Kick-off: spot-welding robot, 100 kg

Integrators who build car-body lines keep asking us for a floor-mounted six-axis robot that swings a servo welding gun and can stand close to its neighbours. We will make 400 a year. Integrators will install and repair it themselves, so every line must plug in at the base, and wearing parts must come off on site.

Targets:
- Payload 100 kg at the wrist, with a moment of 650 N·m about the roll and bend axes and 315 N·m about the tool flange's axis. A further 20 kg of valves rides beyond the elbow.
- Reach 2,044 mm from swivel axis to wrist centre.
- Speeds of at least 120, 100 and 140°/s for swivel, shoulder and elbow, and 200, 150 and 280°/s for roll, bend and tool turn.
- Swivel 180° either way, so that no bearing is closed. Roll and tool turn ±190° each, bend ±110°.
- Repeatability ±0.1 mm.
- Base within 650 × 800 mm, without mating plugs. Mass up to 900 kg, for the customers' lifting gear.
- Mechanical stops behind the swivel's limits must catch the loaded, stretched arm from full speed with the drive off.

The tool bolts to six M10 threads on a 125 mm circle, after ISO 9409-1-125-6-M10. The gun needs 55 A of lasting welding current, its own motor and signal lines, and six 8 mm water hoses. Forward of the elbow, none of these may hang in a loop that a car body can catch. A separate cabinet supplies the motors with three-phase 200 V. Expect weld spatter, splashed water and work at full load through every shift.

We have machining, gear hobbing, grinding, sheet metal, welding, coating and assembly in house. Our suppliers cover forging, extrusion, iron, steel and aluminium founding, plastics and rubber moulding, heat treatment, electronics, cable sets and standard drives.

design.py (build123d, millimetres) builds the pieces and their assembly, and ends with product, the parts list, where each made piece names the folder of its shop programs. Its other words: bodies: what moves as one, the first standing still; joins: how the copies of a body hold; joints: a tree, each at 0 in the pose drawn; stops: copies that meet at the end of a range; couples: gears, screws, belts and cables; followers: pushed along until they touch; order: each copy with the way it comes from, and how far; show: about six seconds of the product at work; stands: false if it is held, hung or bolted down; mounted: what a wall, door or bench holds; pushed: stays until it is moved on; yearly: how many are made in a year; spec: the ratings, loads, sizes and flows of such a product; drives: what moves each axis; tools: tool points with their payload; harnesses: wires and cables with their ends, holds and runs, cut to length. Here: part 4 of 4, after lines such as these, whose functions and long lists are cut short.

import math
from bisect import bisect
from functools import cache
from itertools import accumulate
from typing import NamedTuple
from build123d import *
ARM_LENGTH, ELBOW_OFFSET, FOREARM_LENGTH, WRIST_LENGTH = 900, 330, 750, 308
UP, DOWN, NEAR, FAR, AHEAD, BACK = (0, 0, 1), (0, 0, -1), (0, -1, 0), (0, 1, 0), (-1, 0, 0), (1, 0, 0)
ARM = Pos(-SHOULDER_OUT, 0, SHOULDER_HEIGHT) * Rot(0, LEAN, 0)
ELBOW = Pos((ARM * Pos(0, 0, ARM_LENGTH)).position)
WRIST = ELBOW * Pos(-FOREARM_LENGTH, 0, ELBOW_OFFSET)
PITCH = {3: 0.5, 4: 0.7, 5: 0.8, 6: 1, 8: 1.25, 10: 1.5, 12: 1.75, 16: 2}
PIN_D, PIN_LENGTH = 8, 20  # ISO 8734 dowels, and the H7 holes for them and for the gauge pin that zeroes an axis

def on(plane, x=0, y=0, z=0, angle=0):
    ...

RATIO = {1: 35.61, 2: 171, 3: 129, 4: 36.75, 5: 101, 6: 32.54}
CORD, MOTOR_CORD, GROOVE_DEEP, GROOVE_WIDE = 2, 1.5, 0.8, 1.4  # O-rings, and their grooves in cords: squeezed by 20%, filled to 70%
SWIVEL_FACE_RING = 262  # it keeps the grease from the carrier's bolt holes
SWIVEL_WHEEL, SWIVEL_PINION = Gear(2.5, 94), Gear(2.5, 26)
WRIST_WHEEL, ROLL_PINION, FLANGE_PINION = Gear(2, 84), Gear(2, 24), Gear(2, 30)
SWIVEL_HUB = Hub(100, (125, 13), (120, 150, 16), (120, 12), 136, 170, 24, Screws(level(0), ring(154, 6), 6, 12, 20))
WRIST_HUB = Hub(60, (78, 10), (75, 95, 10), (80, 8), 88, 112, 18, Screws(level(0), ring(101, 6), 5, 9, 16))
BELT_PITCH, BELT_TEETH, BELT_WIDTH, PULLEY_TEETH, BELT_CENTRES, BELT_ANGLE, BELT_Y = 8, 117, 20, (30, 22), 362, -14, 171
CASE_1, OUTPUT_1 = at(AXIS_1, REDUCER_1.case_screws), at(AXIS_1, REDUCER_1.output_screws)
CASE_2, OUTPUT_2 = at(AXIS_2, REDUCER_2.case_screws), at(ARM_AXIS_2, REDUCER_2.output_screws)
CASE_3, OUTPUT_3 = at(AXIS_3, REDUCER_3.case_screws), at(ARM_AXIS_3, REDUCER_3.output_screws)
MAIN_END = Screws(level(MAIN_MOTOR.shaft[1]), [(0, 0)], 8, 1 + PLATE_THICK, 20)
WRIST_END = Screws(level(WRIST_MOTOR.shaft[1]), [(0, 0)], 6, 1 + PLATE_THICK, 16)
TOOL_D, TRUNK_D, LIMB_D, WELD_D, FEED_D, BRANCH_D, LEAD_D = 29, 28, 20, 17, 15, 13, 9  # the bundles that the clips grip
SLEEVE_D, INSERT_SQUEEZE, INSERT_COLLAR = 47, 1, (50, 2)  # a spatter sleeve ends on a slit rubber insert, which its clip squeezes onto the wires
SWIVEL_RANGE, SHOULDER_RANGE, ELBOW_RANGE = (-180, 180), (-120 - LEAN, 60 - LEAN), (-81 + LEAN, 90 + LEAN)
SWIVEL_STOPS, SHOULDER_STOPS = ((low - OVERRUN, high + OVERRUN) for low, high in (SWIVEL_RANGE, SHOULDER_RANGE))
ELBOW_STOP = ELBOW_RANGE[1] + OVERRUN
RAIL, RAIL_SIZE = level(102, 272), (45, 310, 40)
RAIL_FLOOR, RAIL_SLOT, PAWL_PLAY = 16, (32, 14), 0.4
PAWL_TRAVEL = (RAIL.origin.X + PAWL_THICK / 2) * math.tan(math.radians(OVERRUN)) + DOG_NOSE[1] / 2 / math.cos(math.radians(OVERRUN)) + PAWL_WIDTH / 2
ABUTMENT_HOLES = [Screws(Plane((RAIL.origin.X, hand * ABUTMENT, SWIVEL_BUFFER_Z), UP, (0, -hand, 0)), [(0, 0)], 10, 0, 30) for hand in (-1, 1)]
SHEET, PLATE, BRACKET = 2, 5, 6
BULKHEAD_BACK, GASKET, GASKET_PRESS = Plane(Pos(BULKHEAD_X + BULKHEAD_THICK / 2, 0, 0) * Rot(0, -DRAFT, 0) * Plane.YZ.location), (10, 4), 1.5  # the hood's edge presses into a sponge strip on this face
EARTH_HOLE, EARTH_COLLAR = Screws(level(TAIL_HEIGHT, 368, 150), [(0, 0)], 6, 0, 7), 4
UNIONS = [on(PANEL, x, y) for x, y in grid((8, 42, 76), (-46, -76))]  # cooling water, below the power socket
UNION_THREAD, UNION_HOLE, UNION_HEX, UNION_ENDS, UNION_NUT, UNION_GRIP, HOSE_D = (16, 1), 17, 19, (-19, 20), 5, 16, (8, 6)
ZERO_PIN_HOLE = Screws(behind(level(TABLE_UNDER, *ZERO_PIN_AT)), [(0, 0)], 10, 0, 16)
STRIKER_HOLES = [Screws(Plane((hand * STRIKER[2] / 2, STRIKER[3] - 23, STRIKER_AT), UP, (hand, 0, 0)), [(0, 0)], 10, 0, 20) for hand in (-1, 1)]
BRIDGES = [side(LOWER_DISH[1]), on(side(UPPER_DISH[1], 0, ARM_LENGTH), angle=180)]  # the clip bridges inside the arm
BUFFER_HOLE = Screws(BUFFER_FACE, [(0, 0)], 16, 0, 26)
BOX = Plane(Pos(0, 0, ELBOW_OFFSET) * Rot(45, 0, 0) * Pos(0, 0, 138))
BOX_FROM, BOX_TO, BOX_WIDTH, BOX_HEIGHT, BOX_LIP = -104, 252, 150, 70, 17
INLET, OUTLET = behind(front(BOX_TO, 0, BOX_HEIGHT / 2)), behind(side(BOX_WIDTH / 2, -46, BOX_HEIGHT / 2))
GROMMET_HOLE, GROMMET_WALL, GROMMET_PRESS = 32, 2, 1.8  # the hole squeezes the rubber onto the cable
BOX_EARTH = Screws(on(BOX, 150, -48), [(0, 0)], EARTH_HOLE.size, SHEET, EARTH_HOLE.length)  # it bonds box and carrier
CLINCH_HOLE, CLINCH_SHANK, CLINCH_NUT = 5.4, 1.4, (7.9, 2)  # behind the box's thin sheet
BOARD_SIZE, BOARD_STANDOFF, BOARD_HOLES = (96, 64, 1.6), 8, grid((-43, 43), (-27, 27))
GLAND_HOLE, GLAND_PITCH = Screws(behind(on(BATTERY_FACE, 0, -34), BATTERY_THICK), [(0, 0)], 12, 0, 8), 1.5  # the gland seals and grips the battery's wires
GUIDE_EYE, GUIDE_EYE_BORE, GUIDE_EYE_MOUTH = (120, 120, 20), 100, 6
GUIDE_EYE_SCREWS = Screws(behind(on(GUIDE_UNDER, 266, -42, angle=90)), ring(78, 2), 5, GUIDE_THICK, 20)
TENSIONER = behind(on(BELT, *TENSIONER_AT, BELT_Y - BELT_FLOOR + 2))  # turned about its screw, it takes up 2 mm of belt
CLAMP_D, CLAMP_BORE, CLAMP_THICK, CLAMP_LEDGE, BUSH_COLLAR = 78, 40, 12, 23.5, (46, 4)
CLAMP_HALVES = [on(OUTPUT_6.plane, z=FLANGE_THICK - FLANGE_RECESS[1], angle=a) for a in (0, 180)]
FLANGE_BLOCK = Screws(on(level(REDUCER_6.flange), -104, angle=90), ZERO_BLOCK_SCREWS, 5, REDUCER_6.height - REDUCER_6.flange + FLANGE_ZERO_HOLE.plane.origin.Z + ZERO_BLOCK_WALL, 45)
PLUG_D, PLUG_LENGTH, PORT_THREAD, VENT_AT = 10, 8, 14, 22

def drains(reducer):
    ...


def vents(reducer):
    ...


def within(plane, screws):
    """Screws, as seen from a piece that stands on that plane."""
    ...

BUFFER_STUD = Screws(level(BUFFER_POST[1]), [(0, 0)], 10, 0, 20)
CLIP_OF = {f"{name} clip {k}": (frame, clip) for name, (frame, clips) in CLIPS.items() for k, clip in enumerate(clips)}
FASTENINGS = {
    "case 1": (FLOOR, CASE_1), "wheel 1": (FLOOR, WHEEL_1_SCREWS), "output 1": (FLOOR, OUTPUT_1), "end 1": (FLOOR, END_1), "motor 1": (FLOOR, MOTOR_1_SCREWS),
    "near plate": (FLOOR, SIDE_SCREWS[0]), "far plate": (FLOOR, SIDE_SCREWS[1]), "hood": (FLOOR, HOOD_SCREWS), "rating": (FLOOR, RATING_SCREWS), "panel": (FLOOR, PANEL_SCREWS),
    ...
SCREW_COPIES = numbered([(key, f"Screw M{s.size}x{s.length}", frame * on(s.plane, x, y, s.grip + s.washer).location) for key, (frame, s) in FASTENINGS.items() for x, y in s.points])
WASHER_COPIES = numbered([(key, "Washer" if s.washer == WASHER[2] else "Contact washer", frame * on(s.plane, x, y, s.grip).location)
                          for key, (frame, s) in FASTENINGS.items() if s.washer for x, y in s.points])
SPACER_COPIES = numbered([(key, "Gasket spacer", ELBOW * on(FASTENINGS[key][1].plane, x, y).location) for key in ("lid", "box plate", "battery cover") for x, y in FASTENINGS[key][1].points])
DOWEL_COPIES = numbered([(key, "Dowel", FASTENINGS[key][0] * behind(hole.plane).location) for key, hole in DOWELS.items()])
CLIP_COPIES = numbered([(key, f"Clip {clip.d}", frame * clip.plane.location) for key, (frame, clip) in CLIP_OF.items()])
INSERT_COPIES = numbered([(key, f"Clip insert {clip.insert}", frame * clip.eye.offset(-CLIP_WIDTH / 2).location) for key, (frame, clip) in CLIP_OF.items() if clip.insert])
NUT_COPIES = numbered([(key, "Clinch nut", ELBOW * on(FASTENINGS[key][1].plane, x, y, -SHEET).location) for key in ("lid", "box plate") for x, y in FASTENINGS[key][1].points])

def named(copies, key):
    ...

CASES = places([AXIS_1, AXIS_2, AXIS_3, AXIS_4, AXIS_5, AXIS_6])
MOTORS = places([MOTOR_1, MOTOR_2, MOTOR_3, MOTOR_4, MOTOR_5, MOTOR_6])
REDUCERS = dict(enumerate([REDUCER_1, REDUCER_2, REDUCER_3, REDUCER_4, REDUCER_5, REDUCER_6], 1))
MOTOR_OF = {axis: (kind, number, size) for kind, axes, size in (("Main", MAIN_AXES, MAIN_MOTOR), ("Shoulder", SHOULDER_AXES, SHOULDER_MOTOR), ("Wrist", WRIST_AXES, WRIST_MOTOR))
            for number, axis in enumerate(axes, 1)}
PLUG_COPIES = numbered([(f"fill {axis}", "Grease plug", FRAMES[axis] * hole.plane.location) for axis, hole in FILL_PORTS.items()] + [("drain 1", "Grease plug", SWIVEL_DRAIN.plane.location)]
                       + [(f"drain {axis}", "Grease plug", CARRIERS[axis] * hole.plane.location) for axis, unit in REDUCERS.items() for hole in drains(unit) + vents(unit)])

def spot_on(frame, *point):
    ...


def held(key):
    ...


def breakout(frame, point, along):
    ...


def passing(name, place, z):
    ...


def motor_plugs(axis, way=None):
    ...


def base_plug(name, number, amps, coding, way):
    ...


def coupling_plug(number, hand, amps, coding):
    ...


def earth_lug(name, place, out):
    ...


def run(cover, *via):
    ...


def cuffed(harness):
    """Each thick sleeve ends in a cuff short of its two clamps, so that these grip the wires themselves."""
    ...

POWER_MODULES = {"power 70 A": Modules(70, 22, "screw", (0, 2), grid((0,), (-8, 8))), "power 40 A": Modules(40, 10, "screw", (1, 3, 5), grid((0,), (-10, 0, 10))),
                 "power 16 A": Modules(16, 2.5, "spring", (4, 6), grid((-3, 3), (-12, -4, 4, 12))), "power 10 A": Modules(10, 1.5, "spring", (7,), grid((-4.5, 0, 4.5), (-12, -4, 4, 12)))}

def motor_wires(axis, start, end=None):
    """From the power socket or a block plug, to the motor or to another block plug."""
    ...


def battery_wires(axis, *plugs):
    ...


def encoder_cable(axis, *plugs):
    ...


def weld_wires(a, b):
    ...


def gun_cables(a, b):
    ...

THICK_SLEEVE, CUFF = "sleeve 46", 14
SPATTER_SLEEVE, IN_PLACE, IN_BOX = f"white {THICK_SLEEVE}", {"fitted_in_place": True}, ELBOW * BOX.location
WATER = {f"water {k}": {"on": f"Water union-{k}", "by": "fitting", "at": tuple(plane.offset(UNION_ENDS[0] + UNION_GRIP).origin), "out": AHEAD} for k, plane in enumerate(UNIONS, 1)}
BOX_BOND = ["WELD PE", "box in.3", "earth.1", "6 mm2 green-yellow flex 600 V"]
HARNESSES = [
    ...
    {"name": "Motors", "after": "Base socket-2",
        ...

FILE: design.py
     "holds": {"base": held("base clip 0"), "mast": held("mast clip 0"), "stand": held("mast clip 2"), "turret": held("mast clip 3"), "post": held("post clip 0"), "loop": held("loop clip 0"),
               "arm foot": held("lower bridge clip 0"), "arm head": held("upper bridge clip 0"), "elbow": held("carrier clip 0"), "carrier": held("carrier clip 4"),
               "leads": held("leads clip 0"), "leads 3": held("leads clip 1"), "leads 4": held("leads clip 2"), "gland": passing("Battery gland-1", ELBOW * GLAND_HOLE.plane.location, 7)},
     "runs": [*([end, length, "base"] for end, length in zip(POWER_MODULES, (140, 175, 145, 180))), run("sleeve", "signal", 165, "base"), ["power 70 A", 195, "earth"],
              run("grey sleeve", "base", 1045, (120, 22, 38), (0, 16, 110), (-18, 10, 290), (-24, 10, 570), (15, 8, 682), "mast"),
              run("sleeve", "mast", 265, (200, 22, 695), (250, 42, 665), (228, 52, 630), "turret"),
              run("sleeve", "turret", 440, (40, 90, 650), (-45, 195, 610), "motor 1"), run("sleeve", "turret", 345, (70, 80, 670), (5, 160, 660), "encoder 1"),
              run("sleeve", "turret", 320, (80, 100, 625), (10, 175, 625), "post"), run("sleeve", "post", 160, "motor 2"), run("sleeve", "post", 285, "encoder 2"),
              run("white sleeve", "mast", 200, "stand"),
              run(SPATTER_SLEEVE, "stand", 480, (300, -40, 460), (270, -170, 408), "loop"),
              run(SPATTER_SLEEVE, "loop", 665, (-60, -195, 392), (-200, -180, 400), (-255, -150, 510), "arm foot"),
              run("sleeve", "arm foot", 580, "arm head"),
              run(SPATTER_SLEEVE, "arm head", 515, spot_on(ELBOW, -40, -290, -80), spot_on(ELBOW, 45, -295, 20), spot_on(ELBOW, 60, -275, 130), "elbow"),
              run("sleeve", "elbow", 265, spot_on(ELBOW, 100, -228, 338), "wrist plug"),
              run("sleeve", "elbow", 240, spot_on(ELBOW, 42, -215, 315), "carrier"), run("sleeve", "carrier", 365, spot_on(ELBOW, 65, 20, 445), spot_on(ELBOW, 78, 125, 385), "leads"),
              run("sleeve", "leads", 170, "leads 3"), run("sleeve", "leads 3", 235, "motor 3"), run("sleeve", "leads 3", 205, "encoder 3"),
              run("sleeve", "leads", 125, "leads 4"), run("sleeve", "leads 4", 150, "motor 4"), run("sleeve", "leads 4", 185, "encoder 4"),
              run("shrink", "leads", 190, "gland"), ["gland", 75, "battery"]],
     "wires": [wire for axis in (1, 2, 3, 4) for wire in motor_wires(axis, "power") + battery_wires(axis, "battery", f"encoder {axis}")]
     + [wire for axis in (5, 6) for wire in motor_wires(axis, "power", "wrist plug") + battery_wires(axis, "battery", "wrist plug")] + [["PE", "power 70 A.PE", "earth.1", "16 mm2 green-yellow flex 600 V"]],
     "cables": [encoder_cable(axis, "signal", "wrist plug" if axis > 4 else f"encoder {axis}") for axis in MOTORS]},
    {"name": "Wrist motors", "after": "Base socket-2",
     "ends": {"wrist plug": coupling_plug(2, 1, 16, "coding pins G"), **motor_plugs(5), **motor_plugs(6, AHEAD)},
     "holds": {"roll": held("carrier clip 2"), "forearm": held("guide clip 0"), "guide": held("guide clip 1"), "wrist": held("guard clip 0")},
     "runs": [run("sleeve", "wrist plug", 390, spot_on(IN_BOX, 250, 145, -50), spot_on(IN_BOX, 365, 85, -90), "roll"), run("sleeve", "roll", 612, spot_on(WRIST, 760, -11, 11), spot_on(WRIST, 610, -11, 11), "forearm"),
              run("sleeve", "forearm", 135, "motor 5"), run("sleeve", "forearm", 160, "encoder 5"), run("sleeve", "forearm", 205, "guide"),
              run("sleeve", "guide", 395, spot_on(WRIST, 120, -28, 30), "wrist"),
              run("sleeve", "wrist", 234, spot_on(WRIST, -85, -65, 45), "motor 6"), run("sleeve", "wrist", 318, spot_on(WRIST, -90, -80, 50), spot_on(WRIST, 10, -130, 35), "encoder 6")],
     "wires": [wire for axis in (5, 6) for wire in motor_wires(axis, "wrist plug") + battery_wires(axis, "wrist plug", f"encoder {axis}")],
     "cables": [encoder_cable(axis, "wrist plug", f"encoder {axis}") for axis in (5, 6)]},
    {"name": "Gun lines", "after": "Base socket-2",
     "ends": {"supply": base_plug("Base socket-2", 2, 70, "coding pins C", FAR) | IN_PLACE, **WATER, "box in": coupling_plug(1, 1, 70, "coding pins D"), "box out": coupling_plug(1, -1, 70, "coding pins E"),
              "earth": earth_lug("Earth stud-2", ELBOW * BOX_EARTH.plane.offset(SHEET).location, BACK),
              "gun": {"by": "open", "body": "flange", "at": spot_on(WRIST, -WRIST_LENGTH, 0, 0), "out": BACK}},
     "holds": {"base": held("base clip 1"), "mast": held("mast clip 1"), "stand": held("stand clip 0"), "loop": held("loop clip 1"), "arm foot": held("lower bridge clip 1"), "arm head": held("upper bridge clip 1"),
               "elbow": held("carrier clip 1"), "water off": breakout(ELBOW, (270, -215, 385), (1, 0.5, 0.4)), "inlet": passing("Box grommet-1", IN_BOX * INLET.location, -1),
               "outlet": passing("Box grommet-2", IN_BOX * OUTLET.location, -1), "arch": held("arch clip 0"), "roll": held("carrier clip 3"),
               "flange": passing("Flange bush-1", WRIST * CLAMP_HALVES[0].location, CLAMP_THICK / 2)},
     "runs": [run("sleeve", "supply", 185, "base"), *([end, length, "base"] for end, length in zip(WATER, (104, 115, 102, 115, 120, 130))),
              run("grey sleeve", "base", 1002, (120, -22, 30), (8, -16, 110), (0, -18, 290), (-4, -18, 520), (25, -5, 620), "mast"),
              run("sleeve", "mast", 300, (178, 6, 570), "stand"),
              run(THICK_SLEEVE, "stand", 425, (275, -70, 318), (245, -180, 325), "loop"),
              run(SPATTER_SLEEVE, "loop", 750, (-90, -215, 322), (-230, -210, 340), (-325, -190, 440), (-330, -150, 555), "arm foot"),
              run("sleeve", "arm foot", 580, "arm head"),
              run(SPATTER_SLEEVE, "arm head", 620, spot_on(ELBOW, 55, -290, -100), spot_on(ELBOW, 145, -295, 10), spot_on(ELBOW, 135, -275, 130), "elbow"),
              run("sleeve", "elbow", 235, spot_on(ELBOW, 165, -255, 335), "water off"), run("sleeve", "water off", 165, spot_on(ELBOW, 335, -160, 430), "inlet"), ["inlet", 60, "box in"], ["box in", 100, "earth"],
              run("sleeve", "water off", 405, spot_on(ELBOW, 410, -100, 380), "roll"),
              run("sleeve", "box out", 130, "outlet", 320, spot_on(ELBOW, -45, 30, 548), spot_on(ELBOW, -25, 140, 515), "arch", 700, spot_on(ELBOW, 300, 170, 400), spot_on(ELBOW, 400, 80, 350), "roll"),
              run("sleeve", "roll", 1390, spot_on(WRIST, 760, 6, -6), spot_on(WRIST, 610, 6, -6), spot_on(WRIST * GUIDE_EYE_SCREWS.plane.location, 0, 0, -GUIDE_EYE[1] / 2), spot_on(WRIST, -130, 0, 0), "flange", 19, "gun")],
     "wires": weld_wires("supply", "box in") + weld_wires("box out", "gun") + [BOX_BOND],
     "cables": gun_cables("supply", "box in") + gun_cables("box out", "gun") + [{"kind": f"PU hose {HOSE_D[0]}x{HOSE_D[1]}", "d": HOSE_D[0], "from": end, "to": "gun"} for end in WATER]},
]


# ---------------------------------------------------------------- order of assembly
def put(names, way, travel=150):
    return [{"put": [names] if isinstance(names, str) else names, "from": tuple(way), "travel": travel}]


def first(*names):
    return [{"put": list(names)}]


def way_of(key):
    frame, screws = FASTENINGS[key]
    return Plane(frame * screws.plane.location).z_dir


def fasten(*keys):
    sets = [(key, named(copies, key)) for key in keys for copies in (WASHER_COPIES, SCREW_COPIES)]
    return [step for key, names in sets if names for step in put(names, way_of(key), FASTENINGS[key][1].length + 2)]


def thread_in(key, lift):
    """Screws that are brought in from the side."""
    return [{"put": [name], "path": [tuple(way_of(key) * lift), (0, math.copysign(150, place.position.Y), 0)]} for k, name, place in SCREW_COPIES if k == key]


def mount(name, key, travel=150):
    return put(name, way_of(key), travel) + fasten(key)


def lined(key, **way):
    """A clip goes on with its insert in it."""
    clip, insert, (frame, size) = named(CLIP_COPIES, key), named(INSERT_COPIES, key), CLIP_OF[key]
    aside = group(key, first(*clip) + put(insert, Plane(frame * size.eye.location).z_dir, 25)) if insert else []
    return aside + [{"put": [f"@{key}"] if insert else clip, **way}] + fasten(key)


def clip_on(where):
    return [step for key in CLIP_OF if key.startswith(where + " clip") for step in lined(key, path=[tuple(way_of(key) * 20)])]


def shut(cover, gasket, key, travel=150):
    return put(gasket, way_of(key), travel) + put(named(SPACER_COPIES, key), way_of(key), 10) + mount(cover, key, travel)


def press_in(copies, keys):
    return [step for key, name, place in copies if key in keys for step in put(name, Plane(place).z_dir, 12)]


def plug(*keys):
    return press_in(PLUG_COPIES, keys)


def clinch(key):
    """Nuts that come in through the box's open top, and are pressed in from behind the sheet."""
    return [{"put": [name], "path": [tuple(way_of(key) * -4), tuple(BOX.y_dir * -((ELBOW * BOX.location).inverse() * place).position.Y), tuple(BOX.z_dir * BOX_HEIGHT)]}
            for k, name, place in NUT_COPIES if k == key]


def group(name, steps):
    return [{"group": name, "steps": steps}]


def motor(axis, *parts):
    kind, number, _ = MOTOR_OF[axis]
    return [f"{kind} motor {part}-{number}" for part in parts or ("stator", "brake", "encoder", "rotor", "O-ring")]


def reducer(axis, with_input=True):
    """A reducer is laid under the press, and gets its two dowels."""
    parts = ("case-1", "carrier-1", "bearing-1", "bearing-2", "seal-1", "O-ring-1", "input-1", "pilot bearing-1")[:6 + 2 * with_input]
    return first(*(f"Reducer {axis} {part}" for part in parts)) + press_in(DOWEL_COPIES, (f"case {axis}", f"output {axis}"))


def geared_motor(axis, gear, washer=None):
    ahead = way_of(f"end {axis}")
    steps = first(*motor(axis)) + put(gear, ahead, 90) + (put(washer, ahead, 30) if washer else []) + fasten(f"end {axis}")
    key = f"motor {axis}"
    return group(key, steps) + put(f"@{key}", way_of(key)) + (thread_in(key, 262) if axis == 6 else fasten(key))


def bridge(name, number):
    out = Plane(ARM * BRIDGES[number - 1].location)
    path = [tuple(out.z_dir * 0.5), tuple(out.y_dir * -150), tuple(out.z_dir * 200)]
    return [{"put": [f"Clip bridge-{number}"], "path": path}] + fasten(name) + [step for key in CLIP_OF if key.startswith(name) for step in lined(key, path=path)]


STEPS = [  # (the body that the pieces join, steps)
    ("base", first("Base-1") + plug("drain 1") + group("stop", first("Stop rail-1") + put("Stop pawl-1", FAR, 200)) + mount("@stop", "rail")
     + [{"put": [f"Swivel buffer-{k}"], "path": [tuple(hole.plane.z_dir * 22), (0, 0, 60)]} for k, hole in enumerate(ABUTMENT_HOLES, 1)] + put("Swivel tube seal-1", UP)
     + group("swivel reducer", reducer(1)) + mount("@swivel reducer", "case 1")),
    ("swivel input", put("Swivel wheel bearing-1", UP) + mount("Swivel wheel-1", "wheel 1")),
    ("turret", put("Swivel face O-ring-1", UP) + group("turret", first("Turret-1") + put("Swivel tube-1", UP, 260) + mount("Stop dog-1", "dog") + put("Zero pin-1", DOWN, 30))
     + mount("@turret", "output 1", 260) + put("Swivel liner-1", UP, 260) + mount(["Tube cleat-1", "Tube cleat-2"], "cleat", 30) + geared_motor(1, "Swivel pinion-1", "Main end washer-1")
     + group("shoulder reducer", reducer(2, False)) + mount("@shoulder reducer", "case 2") + geared_motor(2, "Reducer 2 input-1") + plug("fill 1", "fill 2")
     + group("stand", first("Harness mast-1") + mount("Harness stand-1", "mast") + clip_on("stand") + clip_on("mast")) + mount("@stand", "stand")
     + mount("Loop bracket-1", "loop") + clip_on("loop") + mount("Lead post-1", "post") + clip_on("post")),
    ("lower arm", group("arm", first("Lower arm-1") + mount("Shoulder arc-1", "arc")
                        + [step for k, hole in enumerate(STRIKER_HOLES, 1) for step in put(f"Shoulder buffer-{k}", Plane(ARM * hole.plane.location).z_dir, 30)])
     + put("@arm", NEAR, 60) + bridge("lower bridge", 1) + fasten("output 2") + plug("drain 2") + bridge("upper bridge", 2)),
    ("elbow housing", group("elbow reducer", reducer(3, False))
     + group("elbow", first("Elbow housing-1") + put("Wrist tube-1", AHEAD) + mount("@elbow reducer", "case 3") + mount("Elbow guard-1", "guard 0")
             + fasten("guard 1") + put("Buffer post-1", BACK, 40) + put("Buffer-1", BACK, 40) + plug("fill 3", "fill 4")) + put("@elbow", FAR)),
    ("lower arm", fasten("output 3") + plug("drain 3")),
    ("elbow housing", geared_motor(3, "Reducer 3 input-1")
     + group("roll reducer", reducer(4) + plug("drain 4") + put("Wrist tube seal-1", AHEAD, 30) + put("Wrist wheel bearing-1", BACK, 30) + mount("Wrist wheel-1", "wheel 4"))
     + mount("@roll reducer", "case 4")),
    ("forearm", mount("Forearm-1", "output 4") + mount("Roll zero block-1", "roll block", 30)),
    ("elbow housing", geared_motor(4, "Roll pinion-1", "Wrist end washer-1") + group("carrier", first("Box carrier-1") + clip_on("carrier")) + mount("@carrier", "carrier", 300)
     + mount("Coupling-2", "coupling 2", 40) + group("box", first("Junction box-1") + put("Box front-1", AHEAD, 20) + put("Box back-1", BACK, 20) + clinch("lid") + clinch("box plate")) + mount("@box", "box")
     + put("Box grommet-1", BACK, 10) + put("Box grommet-2", BOX.y_dir, 10) + put("Earth stud-2", BOX.z_dir, 80) + mount("Coupling-1", "coupling 1")
     + group("battery", first("Battery plate-1") + put("Battery gland-1", BACK, 12)
             + put([f"Board spacer-{k + 1}" for k in range(len(BOARD_HOLES))], AHEAD, 20) + mount("Battery board-1", "board") + clip_on("arch"))
     + mount("@battery", "battery plate") + mount("Lead bracket-1", "leads") + clip_on("leads")),
    ("forearm", put("Bend input bearing-1", NEAR) + put("Bend input seal-1", NEAR) + group("bend reducer", reducer(5)) + mount("@bend reducer", "case 5") + plug("fill 5") + mount(motor(5), "motor 5", 300)
     + put("Motor pulley-1", FAR, 70) + put("Bend pulley-1", FAR, 70) + mount("Wrist end washer-2", "end 5", 30) + mount("Wrist end washer-4", "input 5", 30)
     + [{"put": ["Belt-1"], "in_place": "wound"}]  # the endless belt goes on slack, together with both pulleys
     + mount(["Tensioner hub-1", "Tensioner roller-1"], "tensioner", 50) + mount("Belt cover-1", "cover")),
    ("wrist", group("wrist", first("Wrist body-1") + put("Wrist tube-2", AHEAD) + plug("fill 6")) + mount("@wrist", "output 5", 300) + plug("drain 5")
     + group("flange reducer", reducer(6) + plug("drain 6") + put("Wrist tube seal-2", AHEAD, 30) + put("Wrist wheel bearing-2", BACK, 30) + mount("Wrist wheel-2", "wheel 6"))
     + mount("@flange reducer", "case 6") + geared_motor(6, "Flange pinion-1", "Wrist end washer-3")),
    ("forearm", mount("Cable rest-1", "rest", 300) + group("guide", first("Cable guide-1") + clip_on("guide") + put("Guide eye-1", DOWN, 40) + fasten("eye"))
     + [{"put": ["@guide"], "path": [(0, -20, 0), (-70, 0, 0), (0, -300, 0)]}] + fasten("guide")),
    ("flange", mount("Tool flange-1", "output 6")
     + group("clamp", first("Flange clamp-1") + put("Flange bush-1", way_of("pinch 2"), 40) + mount("Flange clamp-2", "pinch 2", 40) + fasten("pinch 1")) + mount("@clamp", "clamp", 40)),
    ("wrist", mount("Flange zero block-1", "flange block", 60) + group("guard", first("Motor guard-1") + clip_on("guard")) + mount("@guard", "motor guard", 200)),
    ("base", clip_on("base") + put("Earth stud-1", UP, 20) + put("Hood gasket-1", BACK, 20) + mount("Connector panel-1", "panel")
     + [step for k in range(1, len(UNIONS) + 1) for step in put(f"Water union-{k}", BACK, 30) + put(f"Union nut-{k}", AHEAD, 25)]
     + [step for k, name in enumerate(("Power socket-1", "Base socket-1", "Base socket-2")) for step in mount(name, f"socket {k}", 40)]),
    ("elbow housing", shut("Box plate-1", "Plate gasket-1", "box plate") + shut("Junction lid-1", "Lid gasket-1", "lid")
     + group("battery cover", first("Battery cover-1") + put("Battery cover end-1", FAR, 20) + put("Battery cover end-2", NEAR, 20)) + shut("@battery cover", "Battery gasket-1", "battery cover", 70)),
    ("base", mount("Connector hood-1", "hood", 190) + mount("Rating plate-1", "rating") + mount("Side plate-1", "near plate") + mount("Side plate-2", "far plate")),
]


def copies_in(steps):
    return [name for step in steps for name in (copies_in(step["steps"]) if "group" in step else step["put"]) if name[0] != "@"]


# ---------------------------------------------------------------- bodies, joints and drives
LINKS = ["base", "turret", "lower arm", "elbow housing", "forearm", "wrist", "flange"]
DOWELLED = {name: f"Reducer {axis} {part}-1" for axis in REDUCERS for key, part in (("case", "case"), ("output", "carrier")) for name in named(DOWEL_COPIES, f"{key} {axis}")}
# The ranges are the controller's, which also keeps a bent wrist and its tool off the turret.
# Stops stand behind both ends of swivel and shoulder, and behind the elbow's upper end.
# A rating is the motor's torque times the ratio times 0.8, or the reducer's if that is less.
AXES = {  # name, range from the drawn pose, degrees a second, rated and peak N m after the gearing
    1: ("swivel", SWIVEL_RANGE, 136, 3130, 7800),
    2: ("shoulder", SHOULDER_RANGE, 115, 6200, 15500),
    3: ("elbow", ELBOW_RANGE, 160, 2540, 6300),
    4: ("roll", (-210, 210), 225, 820, 2450),
    5: ("bend", (-125, 125), 175, 784, 1950),
    6: ("twist", (-210, 210), 315, 490, 1220),
}
WIND_UP = 270  # the controller's limit on the sum of roll and twist, which wind the same stretch of the gun's lines; it bears 340 degrees
DIRECTIONS = {1: UP, 2: FAR, 3: FAR, 4: AHEAD, 5: FAR, 6: AHEAD}
TURNING = {  # what turns with another body than the one it is fitted with
    "swivel input": ["Reducer 1 input-1"],
    "roll input": ["Reducer 4 input-1", "Wrist wheel-1", "Wrist wheel bearing-1", *copies_in(fasten("wheel 4"))],
    "bend input": ["Reducer 5 input-1", "Bend pulley-1", "Wrist end washer-4", *copies_in(fasten("input 5"))],
    "twist input": ["Reducer 6 input-1", "Wrist wheel-2", "Wrist wheel bearing-2", *copies_in(fasten("wheel 6"))],
    **{f"{AXES[axis][0]} rotor": motor(axis, "rotor") + more + copies_in(fasten(f"end {axis}")) for axis, more in enumerate(
        (["Swivel pinion-1", "Main end washer-1"], ["Reducer 2 input-1"], ["Reducer 3 input-1"], ["Roll pinion-1", "Wrist end washer-1"],
         ["Motor pulley-1", "Wrist end washer-2"], ["Flange pinion-1", "Wrist end washer-3"]), 1)},
    "forearm": ["Wrist tube seal-1"],
    "wrist": ["Reducer 5 pilot bearing-1"],
    "flange": ["Wrist tube seal-2"],
    "tensioner": ["Tensioner roller-1"],
    "pawl": ["Stop pawl-1"],
}
BODY_OF = {name: link for link, steps in STEPS for name in copies_in(steps)}
BODY_OF |= {name: link for link, names in TURNING.items() for name in names}
BODY_OF |= {f"Reducer {axis} carrier-1": LINKS[axis] for axis in AXES} | {"Reducer 3 carrier-1": "lower arm"}
BODY_OF |= {name: BODY_OF[host] for name, host in DOWELLED.items()}
OUTPUT_PART = {3: "case"}  # the elbow's reducer is held by its carrier
STAGES = {  # the stage ahead of the reducer: wheel, pinion, ratio
    1: ("Swivel wheel-1", "Swivel pinion-1", -SWIVEL_WHEEL.teeth / SWIVEL_PINION.teeth),
    4: ("Wrist wheel-1", "Roll pinion-1", -WRIST_WHEEL.teeth / ROLL_PINION.teeth),
    5: ("Bend pulley-1", "Motor pulley-1", None),
    6: ("Wrist wheel-2", "Flange pinion-1", -WRIST_WHEEL.teeth / FLANGE_PINION.teeth),
}


def joints(axis):
    name, carrier = AXES[axis][0], LINKS[max(axis - 1, 1)]
    hinge = lambda title, fixed, moves, place: {"name": title, "type": "hinge", "on": fixed, "moves": moves, "at": tuple(place.position), "axis": DIRECTIONS[axis]}
    found = [hinge(name, LINKS[axis - 1], LINKS[axis], CASES[axis]) | {"range": AXES[axis][1]}, hinge(f"{name} rotor", carrier, f"{name} rotor", MOTORS[axis])]
    return found + [hinge(f"{name} input", carrier, f"{name} input", CASES[axis])] * (axis in STAGES)


def couples(axis):
    name = AXES[axis][0]
    unit = {"drive": name, "ratio": RATIO[axis], "between": [f"Reducer {axis} input-1", f"Reducer {axis} {OUTPUT_PART.get(axis, 'carrier')}-1"], "unit": True}
    if axis not in STAGES:
        return [unit | {"follows": f"{name} rotor"}]
    wheel, small, ratio = STAGES[axis]
    return [unit | {"follows": f"{name} input"}, {"follows": f"{name} rotor", "drive": f"{name} input", "between": [small, wheel]} | ({"ratio": ratio} if ratio else {"belt": "Belt-1"})]


# ---------------------------------------------------------------- pieces
IVORY, BLACK, GREY = "#e8e4d2 paint", "#18181a paint", "#3a3842 paint"
# The aluminium links are A356-T6, solution treated and aged by the foundry; the grade is named without its temper
IRON, ALLOY, STEEL, STRONG_STEEL, GEAR_STEEL = "ductile iron", "aluminium A356", "steel DC01", "structural steel S355", "case-hardening steel 16MnCr5"

MADE = {
    (IRON, IVORY): ["Base", "Turret", "Lower arm"],
    (ALLOY, IVORY): ["Elbow housing", "Forearm", "Wrist body"],
    (STEEL, IVORY): ["Connector hood", "Connector panel", "Junction box", "Box front", "Box back", "Junction lid", "Battery cover", "Battery cover end"],
    (STEEL, BLACK): ["Side plate", "Elbow guard", "Box plate"],
    (STRONG_STEEL, GREY): ["Cable guide", "Cable rest", "Motor guard"],
    (STRONG_STEEL, IVORY): ["Harness stand"],
    (STRONG_STEEL, BLACK): ["Harness mast", "Loop bracket", "Lead post", "Box carrier"],
    ("alloy steel 42CrMo4", "blackened steel"): ["Stop dog", "Stop pawl"],
    ("mild steel S235", IVORY): ["Clip bridge"],
    ("mild steel S235", BLACK): ["Shoulder arc", "Battery plate", "Lead bracket"],
    ("aluminium 6061-T6", "#18181a anodised aluminium"): ["Flange clamp"],
    ("acetal (POM)", "black plastic"): ["Swivel liner", "Guide eye"],
    ("foam", "black rubber"): ["Lid gasket", "Plate gasket", "Battery gasket"],  # closed-cell EPDM, sticky on one side
    ("aluminium 5052-H32", IVORY): ["Belt cover"],
    ("aluminium 5052-H32", GREY): ["Rating plate"],
    (GEAR_STEEL, "steel"): ["Swivel wheel", "Wrist wheel", "Swivel pinion", "Roll pinion", "Flange pinion"],
    ("alloy steel 42CrMo4", "#8b8a92 steel"): ["Tool flange"],
    ("steel C45", "blackened steel"): ["Swivel tube", "Wrist tube", "Stop rail", "Roll zero block", "Flange zero block"],
    ("steel C45", "#b5a642 zinc steel"): ["Zero pin", "Buffer post"],
}


def female(screws):
    return [{"male": False, "d": screws.size, "pitch": PITCH[screws.size], "from": tuple(on(screws.plane, x, y).origin), "to": tuple(on(screws.plane, x, y, -screws.thread).origin)} for x, y in screws.points]


def port_threads(ports):
    return [{"male": False, "d": PLUG_D, "pitch": 1, "from": tuple(hole.plane.origin), "to": tuple(hole.plane.offset(-PORT_THREAD).origin)} for hole in ports]


def motor_pieces(kind, name, end, kilograms):
    looks = {"stator": BLACK if kind == "Wrist" else "#242328 paint", "rotor": "steel", "brake": BLACK, "encoder": GREY}
    pieces = {f"{kind} motor {part}": {"bought": name, "material": "steel", "finish": looks[part], "grams": 1000 * kg} for part, kg in zip(looks, kilograms)}
    pieces[f"{kind} motor O-ring"] = {"bought": name, "material": "rubber NBR", "finish": "black rubber"}
    pieces[f"{kind} motor rotor"]["threads"] = female(end)
    return pieces


def reducer_pieces(axis, rated, kilograms):
    hub, out = {1: SWIVEL_HUB, 4: WRIST_HUB, 6: WRIST_HUB}.get(axis), REDUCERS[axis].output_screws
    name = f"cycloidal reducer{', hollow' if hub else ''}, {RATIO[axis]} to 1, {rated} N m, with angular-contact main bearings and seals"
    pieces = {f"Reducer {axis} {part}": {"bought": name, "material": "steel", "finish": IVORY if part == "case" else "steel", "grams": 1000 * kg} for part, kg in zip(("case", "carrier", "bearing", "input", "pilot bearing"), kilograms)}
    pieces |= {f"Reducer {axis} {part}": {"bought": name, "material": "rubber NBR", "finish": "black rubber"} for part in ("seal", "O-ring")}
    pieces[f"Reducer {axis} case"]["threads"] = port_threads(vents(REDUCERS[axis])) + female(FLANGE_BLOCK) * (axis == 6)
    pieces[f"Reducer {axis} carrier"]["threads"] = female(out) + port_threads(drains(REDUCERS[axis]))
    pieces[f"Reducer {axis} input"]["threads"] = female(hub.screws) if hub else female(WRIST_END) if axis == 5 else []
    return pieces


def male(d, pitch, length):
    return [{"male": True, "d": d, "pitch": pitch, "from": (0, 0, 0), "to": (0, 0, -length)}]


def bought(name, material, finish, grams, **more):
    return {"bought": name, "material": material, "finish": finish, "grams": grams, **more}


PIECES = {
    **{name: {"folder": name.lower().replace(" ", "_"), "material": material, "finish": finish} for (material, finish), names in MADE.items() for name in names},
    "Battery board": {"folder": "battery_board", "material": "FR4", "finish": "green plastic"},
    **motor_pieces("Main", "AC servo motor 200 V 5.5 kW, 35 N m and 37 A at 1500 rpm, peak 88 N m, up to 3500 rpm, with shaft seal, 24 V brake and absolute encoder", MAIN_END, (17.5, 6.5, 3.5, 0.5)),
    **motor_pieces("Shoulder", "AC servo motor 200 V 7.5 kW, 48 N m and 51 A at 1500 rpm, peak 120 N m, up to 3500 rpm, with shaft seal, 24 V brake and absolute encoder", MAIN_END, (22, 8.3, 3.8, 0.5)),
    **motor_pieces("Wrist", "AC servo motor 200 V 2.5 kW, 8 N m and 12.5 A at 3000 rpm, peak 24 N m, up to 5000 rpm, with shaft seal, 24 V brake and absolute encoder", WRIST_END, (4.9, 2.2, 1.2, 0.3)),
    **reducer_pieces(1, 3136, (36, 46, 1.3, 2.2, 0.54)), **reducer_pieces(2, 6200, (22, 51, 1.1, 1.3)), **reducer_pieces(3, 2548, (10, 24, 0.8, 1.1)),
    **reducer_pieces(4, 980, (9.5, 9, 0.6, 1.6, 0.15)), **reducer_pieces(5, 784, (4.6, 6.8, 0.55, 0.4, 0.03)), **reducer_pieces(6, 490, (6.2, 6.3, 0.5, 1.6, 0.15)),
    "Swivel wheel bearing": bought("thin section ball bearing 6820, 100 x 125 x 13", "bearing steel", "ground steel", 310),
    "Wrist wheel bearing": bought("thin section ball bearing 6812, 60 x 78 x 10", "bearing steel", "ground steel", 105),
    "Swivel tube seal": bought("rotary shaft seal 100 x 120 x 12, type A, nbr", "rubber", "black rubber", 85),
    "Wrist tube seal": bought("rotary shaft seal 60 x 80 x 8, type A, nbr", "rubber", "black rubber", 38),
    "Bend input seal": bought("rotary shaft seal 30 x 47 x 7, type A, nbr", "rubber", "black rubber", 16),
    "Bend input bearing": bought("sealed ball bearing 6905, 25 x 42 x 9", "bearing steel", "ground steel", 42),
    "Swivel face O-ring": bought(f"O-ring {SWIVEL_FACE_RING - CORD} x {CORD}, NBR 70", "rubber NBR", "black rubber", 3.3),
    "Dowel": bought(f"hardened dowel pin {PIN_D} m6 x {PIN_LENGTH}, ISO 8734", "bearing steel", "ground steel", 8),
    "Washer": {"bought": "ISO7089 M10 300 HV", "finish": "zinc steel"},
    "Contact washer": bought("serrated lock washer M4, DIN 6798 A, 4.3 x 8 x 0.5", "zinc steel", "zinc steel", 0.1),
    "Gasket spacer": bought("spacer ring 4.3 x 7 x 2", "zinc steel", "zinc steel", 0.4),
    "Tube cleat": bought("round servo cleat M5, 20 across, step 11", "zinc steel", "zinc steel", 13),
    "Clinch nut": bought("self-clinching nut M4 with knurled collar, for a 5.4 hole", "zinc steel", "zinc steel", 0.7,
                         threads=[{"male": False, "d": 4, "pitch": PITCH[4], "from": (0, 0, CLINCH_SHANK), "to": (0, 0, -CLINCH_NUT[1])}]),
    **{f"Tensioner {part}": bought("eccentric belt tensioning roller 50 x 22 with ball bearings, throw 7, M8", "steel", "steel", grams) for part, grams in (("hub", 130), ("roller", 170))},
    "Main end washer": bought("shaft end washer 8.4 x 44 x 3", "steel", "blackened steel", 34),
    "Wrist end washer": bought("shaft end washer 6.4 x 27 x 3", "steel", "blackened steel", 13),
    "Bend pulley": bought("timing pulley HTD 8M, 30 teeth, 20 mm belt, bore 19, keyway", "steel", "blackened steel", 680),
    "Motor pulley": bought("timing pulley HTD 8M, 22 teeth, 20 mm belt, bore 19, keyway", "steel", "blackened steel", 360),
    "Belt": bought(f"high-torque timing belt round-tooth {BELT_PITCH} mm, {BELT_WIDTH} wide, endless, {BELT_PITCH * BELT_TEETH} long, {BELT_TEETH} teeth", "rubber", "black rubber", 46, flexible=True),
    "Grease plug": bought("taper screw plug DIN906 M10x1, steel, hexagon socket 5", "mild steel S235", "blackened steel", 4, threads=male(PLUG_D, 1, PLUG_LENGTH)),
    "Earth stud": bought("earthing stud M6 with serrated hexagon collar and serrated flange nut", "brass", "brass", 9),
    "Buffer": bought("rubber stop buffer 50 x 42, M10 stud", "rubber", "black rubber", 110, threads=male(BUFFER_STUD.size, 1.5, BUFFER_STUD.length)),
    "Shoulder buffer": bought("polyurethane stop buffer 40 x 25, M10 stud", "rubber", "black rubber", 60, threads=male(BUFFER_STUD.size, 1.5, BUFFER_STUD.length)),
    "Swivel buffer": bought("single-use crash buffer 32 x 112, steel crush tube of 2.3 wall with polyurethane cap, 82 kN over 70 mm, M10 stud", "steel", "blackened steel", 222, threads=male(BUFFER_STUD.size, 1.5, BUFFER_STUD.length)),
    "Power socket": bought("heavy-duty modular bulkhead connector, size 32 B, 500 V, eight modules: two of 2 x 70 A and three of 3 x 40 A with axial screws, two of 8 x 16 A and one of 12 x 10 A with spring terminals", "aluminium", "grey paint", 420),
    "Base socket": bought("heavy-duty modular bulkhead connector, size 16 B, 500 V", "aluminium", "grey paint", 180),
    "Coupling": bought("heavy-duty modular feed-through coupling, size 16 B, 500 V", "aluminium", GREY, 300),
    "Water union": bought("push-in bulkhead union for 8 mm hose, M16 x 1", "brass", "nickel", 30, threads=male(*UNION_THREAD, -UNION_ENDS[0])),
    "Union nut": bought("lock nut M16 x 1 of the bulkhead union", "brass", "nickel", 5, threads=[male(*UNION_THREAD, UNION_NUT)[0] | {"male": False}]),
    "Hood gasket": bought(f"self-adhesive EPDM sponge strip {GASKET[0]} x {GASKET[1]}", "rubber", "black rubber", 5),
    "Box grommet": bought(f"sealing grommet for a {GROMMET_HOLE} mm hole and a {WELD_D} mm cable", "rubber", "black rubber", 5),
    "Flange bush": bought(f"slit rubber clamp insert with collars, for a {CLAMP_BORE} mm clamp and a {TOOL_D} mm bundle", "rubber", "black rubber", 20),
    **{f"Clip insert {d}": bought(f"slit rubber clamp insert with collars, for a {SLEEVE_D} mm clamp and a {d} mm bundle", "rubber", "black rubber", grams) for d, grams in ((LIMB_D, 38), (TRUNK_D, 31), (TOOL_D, 30))},
    "Battery gland": bought("cable gland M12 x 1.5 with strain relief, IP68, for 3 to 6.5 mm", "PA6", "black plastic", 4, threads=male(GLAND_HOLE.size, GLAND_PITCH, GLAND_HOLE.length)),
    "Board spacer": bought("spacer sleeve 3.2 x 6 x 8", "PA6", "white plastic", 0.2),
    **{name.rpartition("-")[0]: bought(f"cushioned loop clamp for a bundle of {name[5:].partition('-')[0]} mm, M5", "zinc steel", "zinc steel", 20) for _, name, _ in CLIP_COPIES},
    **{f"Screw M{s.size}x{s.length}": {"bought": f"ISO4762 M{s.size}x{s.length} {12.9 if s.size > 5 else 10.9}" + " with locking patch" * (s.size < 10),  # the larger ones are held by their preload
                                       "finish": "blackened steel" if s.size > 5 else "zinc steel"} for _, s in FASTENINGS.values()},
}
for painted in (CASE_1, OUTPUT_1, CASE_2, OUTPUT_2, OUTPUT_3):  # sprayed with the arm
    PIECES[f"Screw M{painted.size}x{painted.length}"]["finish"] = IVORY
for screwed, hole in (("Zero pin", ZERO_PIN_HOLE), ("Buffer post", BUFFER_HOLE), ("Earth stud", EARTH_HOLE)):
    PIECES[screwed]["threads"] = male(hole.size, PITCH[hole.size], hole.length)
for host, sets in (("Turret", [ZERO_PIN_HOLE]), ("Elbow housing", [BUFFER_HOLE]), ("Base", [EARTH_HOLE, *ABUTMENT_HOLES]), ("Lower arm", STRIKER_HOLES), ("Box carrier", [within(BOX, BOX_EARTH)])):
    PIECES[host]["threads"] = [thread for hole in sets for thread in female(hole)]

product = {
    "name": "Six-axis hollow-arm spot-welding robot, 100 kg",
    "yearly": 400,
    "pieces": PIECES,
    "bodies": {link: [name for name in BODY_OF if BODY_OF[name] == link] for link in dict.fromkeys(LINKS + list(TURNING))},
    "joins": [["Swivel tube-1", "Turret-1", "press"], ["Wrist tube-1", "Elbow housing-1", "press"], ["Wrist tube-2", "Wrist body-1", "press"], ["Swivel tube seal-1", "Base-1", "press"], ["Bend input seal-1", "Forearm-1", "press"],
              ["Wrist tube seal-1", "Reducer 4 carrier-1", "press"], ["Wrist tube seal-2", "Reducer 6 carrier-1", "press"], ["Swivel wheel bearing-1", "Reducer 1 input-1", "press"],
              ["Wrist wheel bearing-1", "Reducer 4 input-1", "press"], ["Wrist wheel bearing-2", "Reducer 6 input-1", "press"],
              ["Box grommet-1", "Box back-1", "press"], ["Box grommet-2", "Junction box-1", "press"],
              ["Bend input bearing-1", "Forearm-1", "press"], ["Hood gasket-1", "Base-1", "glue"],
              ["Lid gasket-1", "Junction box-1", "glue"], ["Plate gasket-1", "Junction box-1", "glue"], ["Battery gasket-1", "Battery plate-1", "glue"],
              ["Box front-1", "Junction box-1", "weld"], ["Box back-1", "Junction box-1", "weld"], *([f"Battery cover end-{k}", "Battery cover-1", "weld"] for k in (1, 2)),
              *([f"Flange clamp-{k}", "Flange bush-1", "clamp"] for k in (1, 2)), *([*named(CLIP_COPIES, key), name, "clamp"] for key, name, _ in INSERT_COPIES),
              *([name, host, "press"] for name, host in DOWELLED.items()),
              *([name, "Junction box-1", "press"] for _, name, _ in NUT_COPIES)],  # the sheet flows into each nut's undercut
    "joints": [joint for axis in AXES for joint in joints(axis)]
    + [{"name": "tensioner", "type": "hinge", "on": "forearm", "moves": "tensioner", "at": tuple((WRIST * TENSIONER.location).position), "axis": FAR},
       {"name": "pawl", "type": "slide", "on": "base", "moves": "pawl", "at": tuple(RAIL.offset(RAIL_FLOOR).origin), "axis": FAR, "range": (-PAWL_TRAVEL, PAWL_TRAVEL)}],
    "limits": [{"sum": ["roll", "twist"], "range": (-WIND_UP, WIND_UP)}],
    "followers": [{"joint": "pawl", "between": ["Stop pawl-1", "Stop dog-1"], "pushed": True}],
    "stops": [*({"joint": "pawl", "at": hand * PAWL_TRAVEL, "between": ["Stop pawl-1", f"Swivel buffer-{k}"]} for k, hand in enumerate((-1, 1), 1)),
              *({"joint": "swivel", "at": angle, "between": ["Stop pawl-1", f"Swivel buffer-{k}"]} for k, angle in enumerate(SWIVEL_STOPS, 1)),
              *({"joint": "shoulder", "at": angle, "between": [f"Shoulder buffer-{k}", "Turret-1"]} for k, angle in enumerate(SHOULDER_STOPS, 1)),
              {"joint": "elbow", "at": ELBOW_STOP, "between": ["Buffer-1", "Lower arm-1"]}],
    "couples": [couple for axis in AXES for couple in couples(axis)]
    + [{"follows": "tensioner", "drive": "bend input", "between": ["Tensioner roller-1", "Bend pulley-1"], "belt": "Belt-1", "crossed": True}],  # it runs on the belt's back
    "drives": [{"joint": name, "by": motor(axis, "stator", "rotor"), "rated": rated, "peak": peak, "speed": speed, "brake": True} for axis, (name, _, speed, rated, peak) in AXES.items()],
    "tools": [{"on": "Tool flange-1", "at": tuple((WRIST * Pos(-WRIST_LENGTH, 0, 0)).position), "payload_kg": 100}],
    "harnesses": [cuffed(harness) for harness in HARNESSES],
    "order": [step for _, steps in STEPS for step in steps],
    "show": [
        {"move": {"swivel": -45, "shoulder": -48, "elbow": 10, "roll": 60, "bend": -55, "twist": 90}, "seconds": 1.4},
        {"move": {"swivel": -10, "shoulder": -62, "elbow": 40, "roll": 0, "bend": -75, "twist": -30}, "seconds": 1.1},
        {"move": {"swivel": 50, "shoulder": -25, "elbow": 45, "roll": -90, "bend": 60, "twist": -130}, "seconds": 1.8},
        {"move": {"swivel": 0, "shoulder": 0, "elbow": 0, "roll": 0, "bend": 0, "twist": 0}, "seconds": 1.6},
    ],
    "spec": {"grams": 800000, "volts": 200, "mates": [["Tool flange-1", "PCD 125"]], "loads": [{"on": "Tool flange-1", "newtons": 2150, "way": DOWN}]},  # 650 N m about the bend axis
    "stands": False,
    "mounted": ["Base-1"],
}
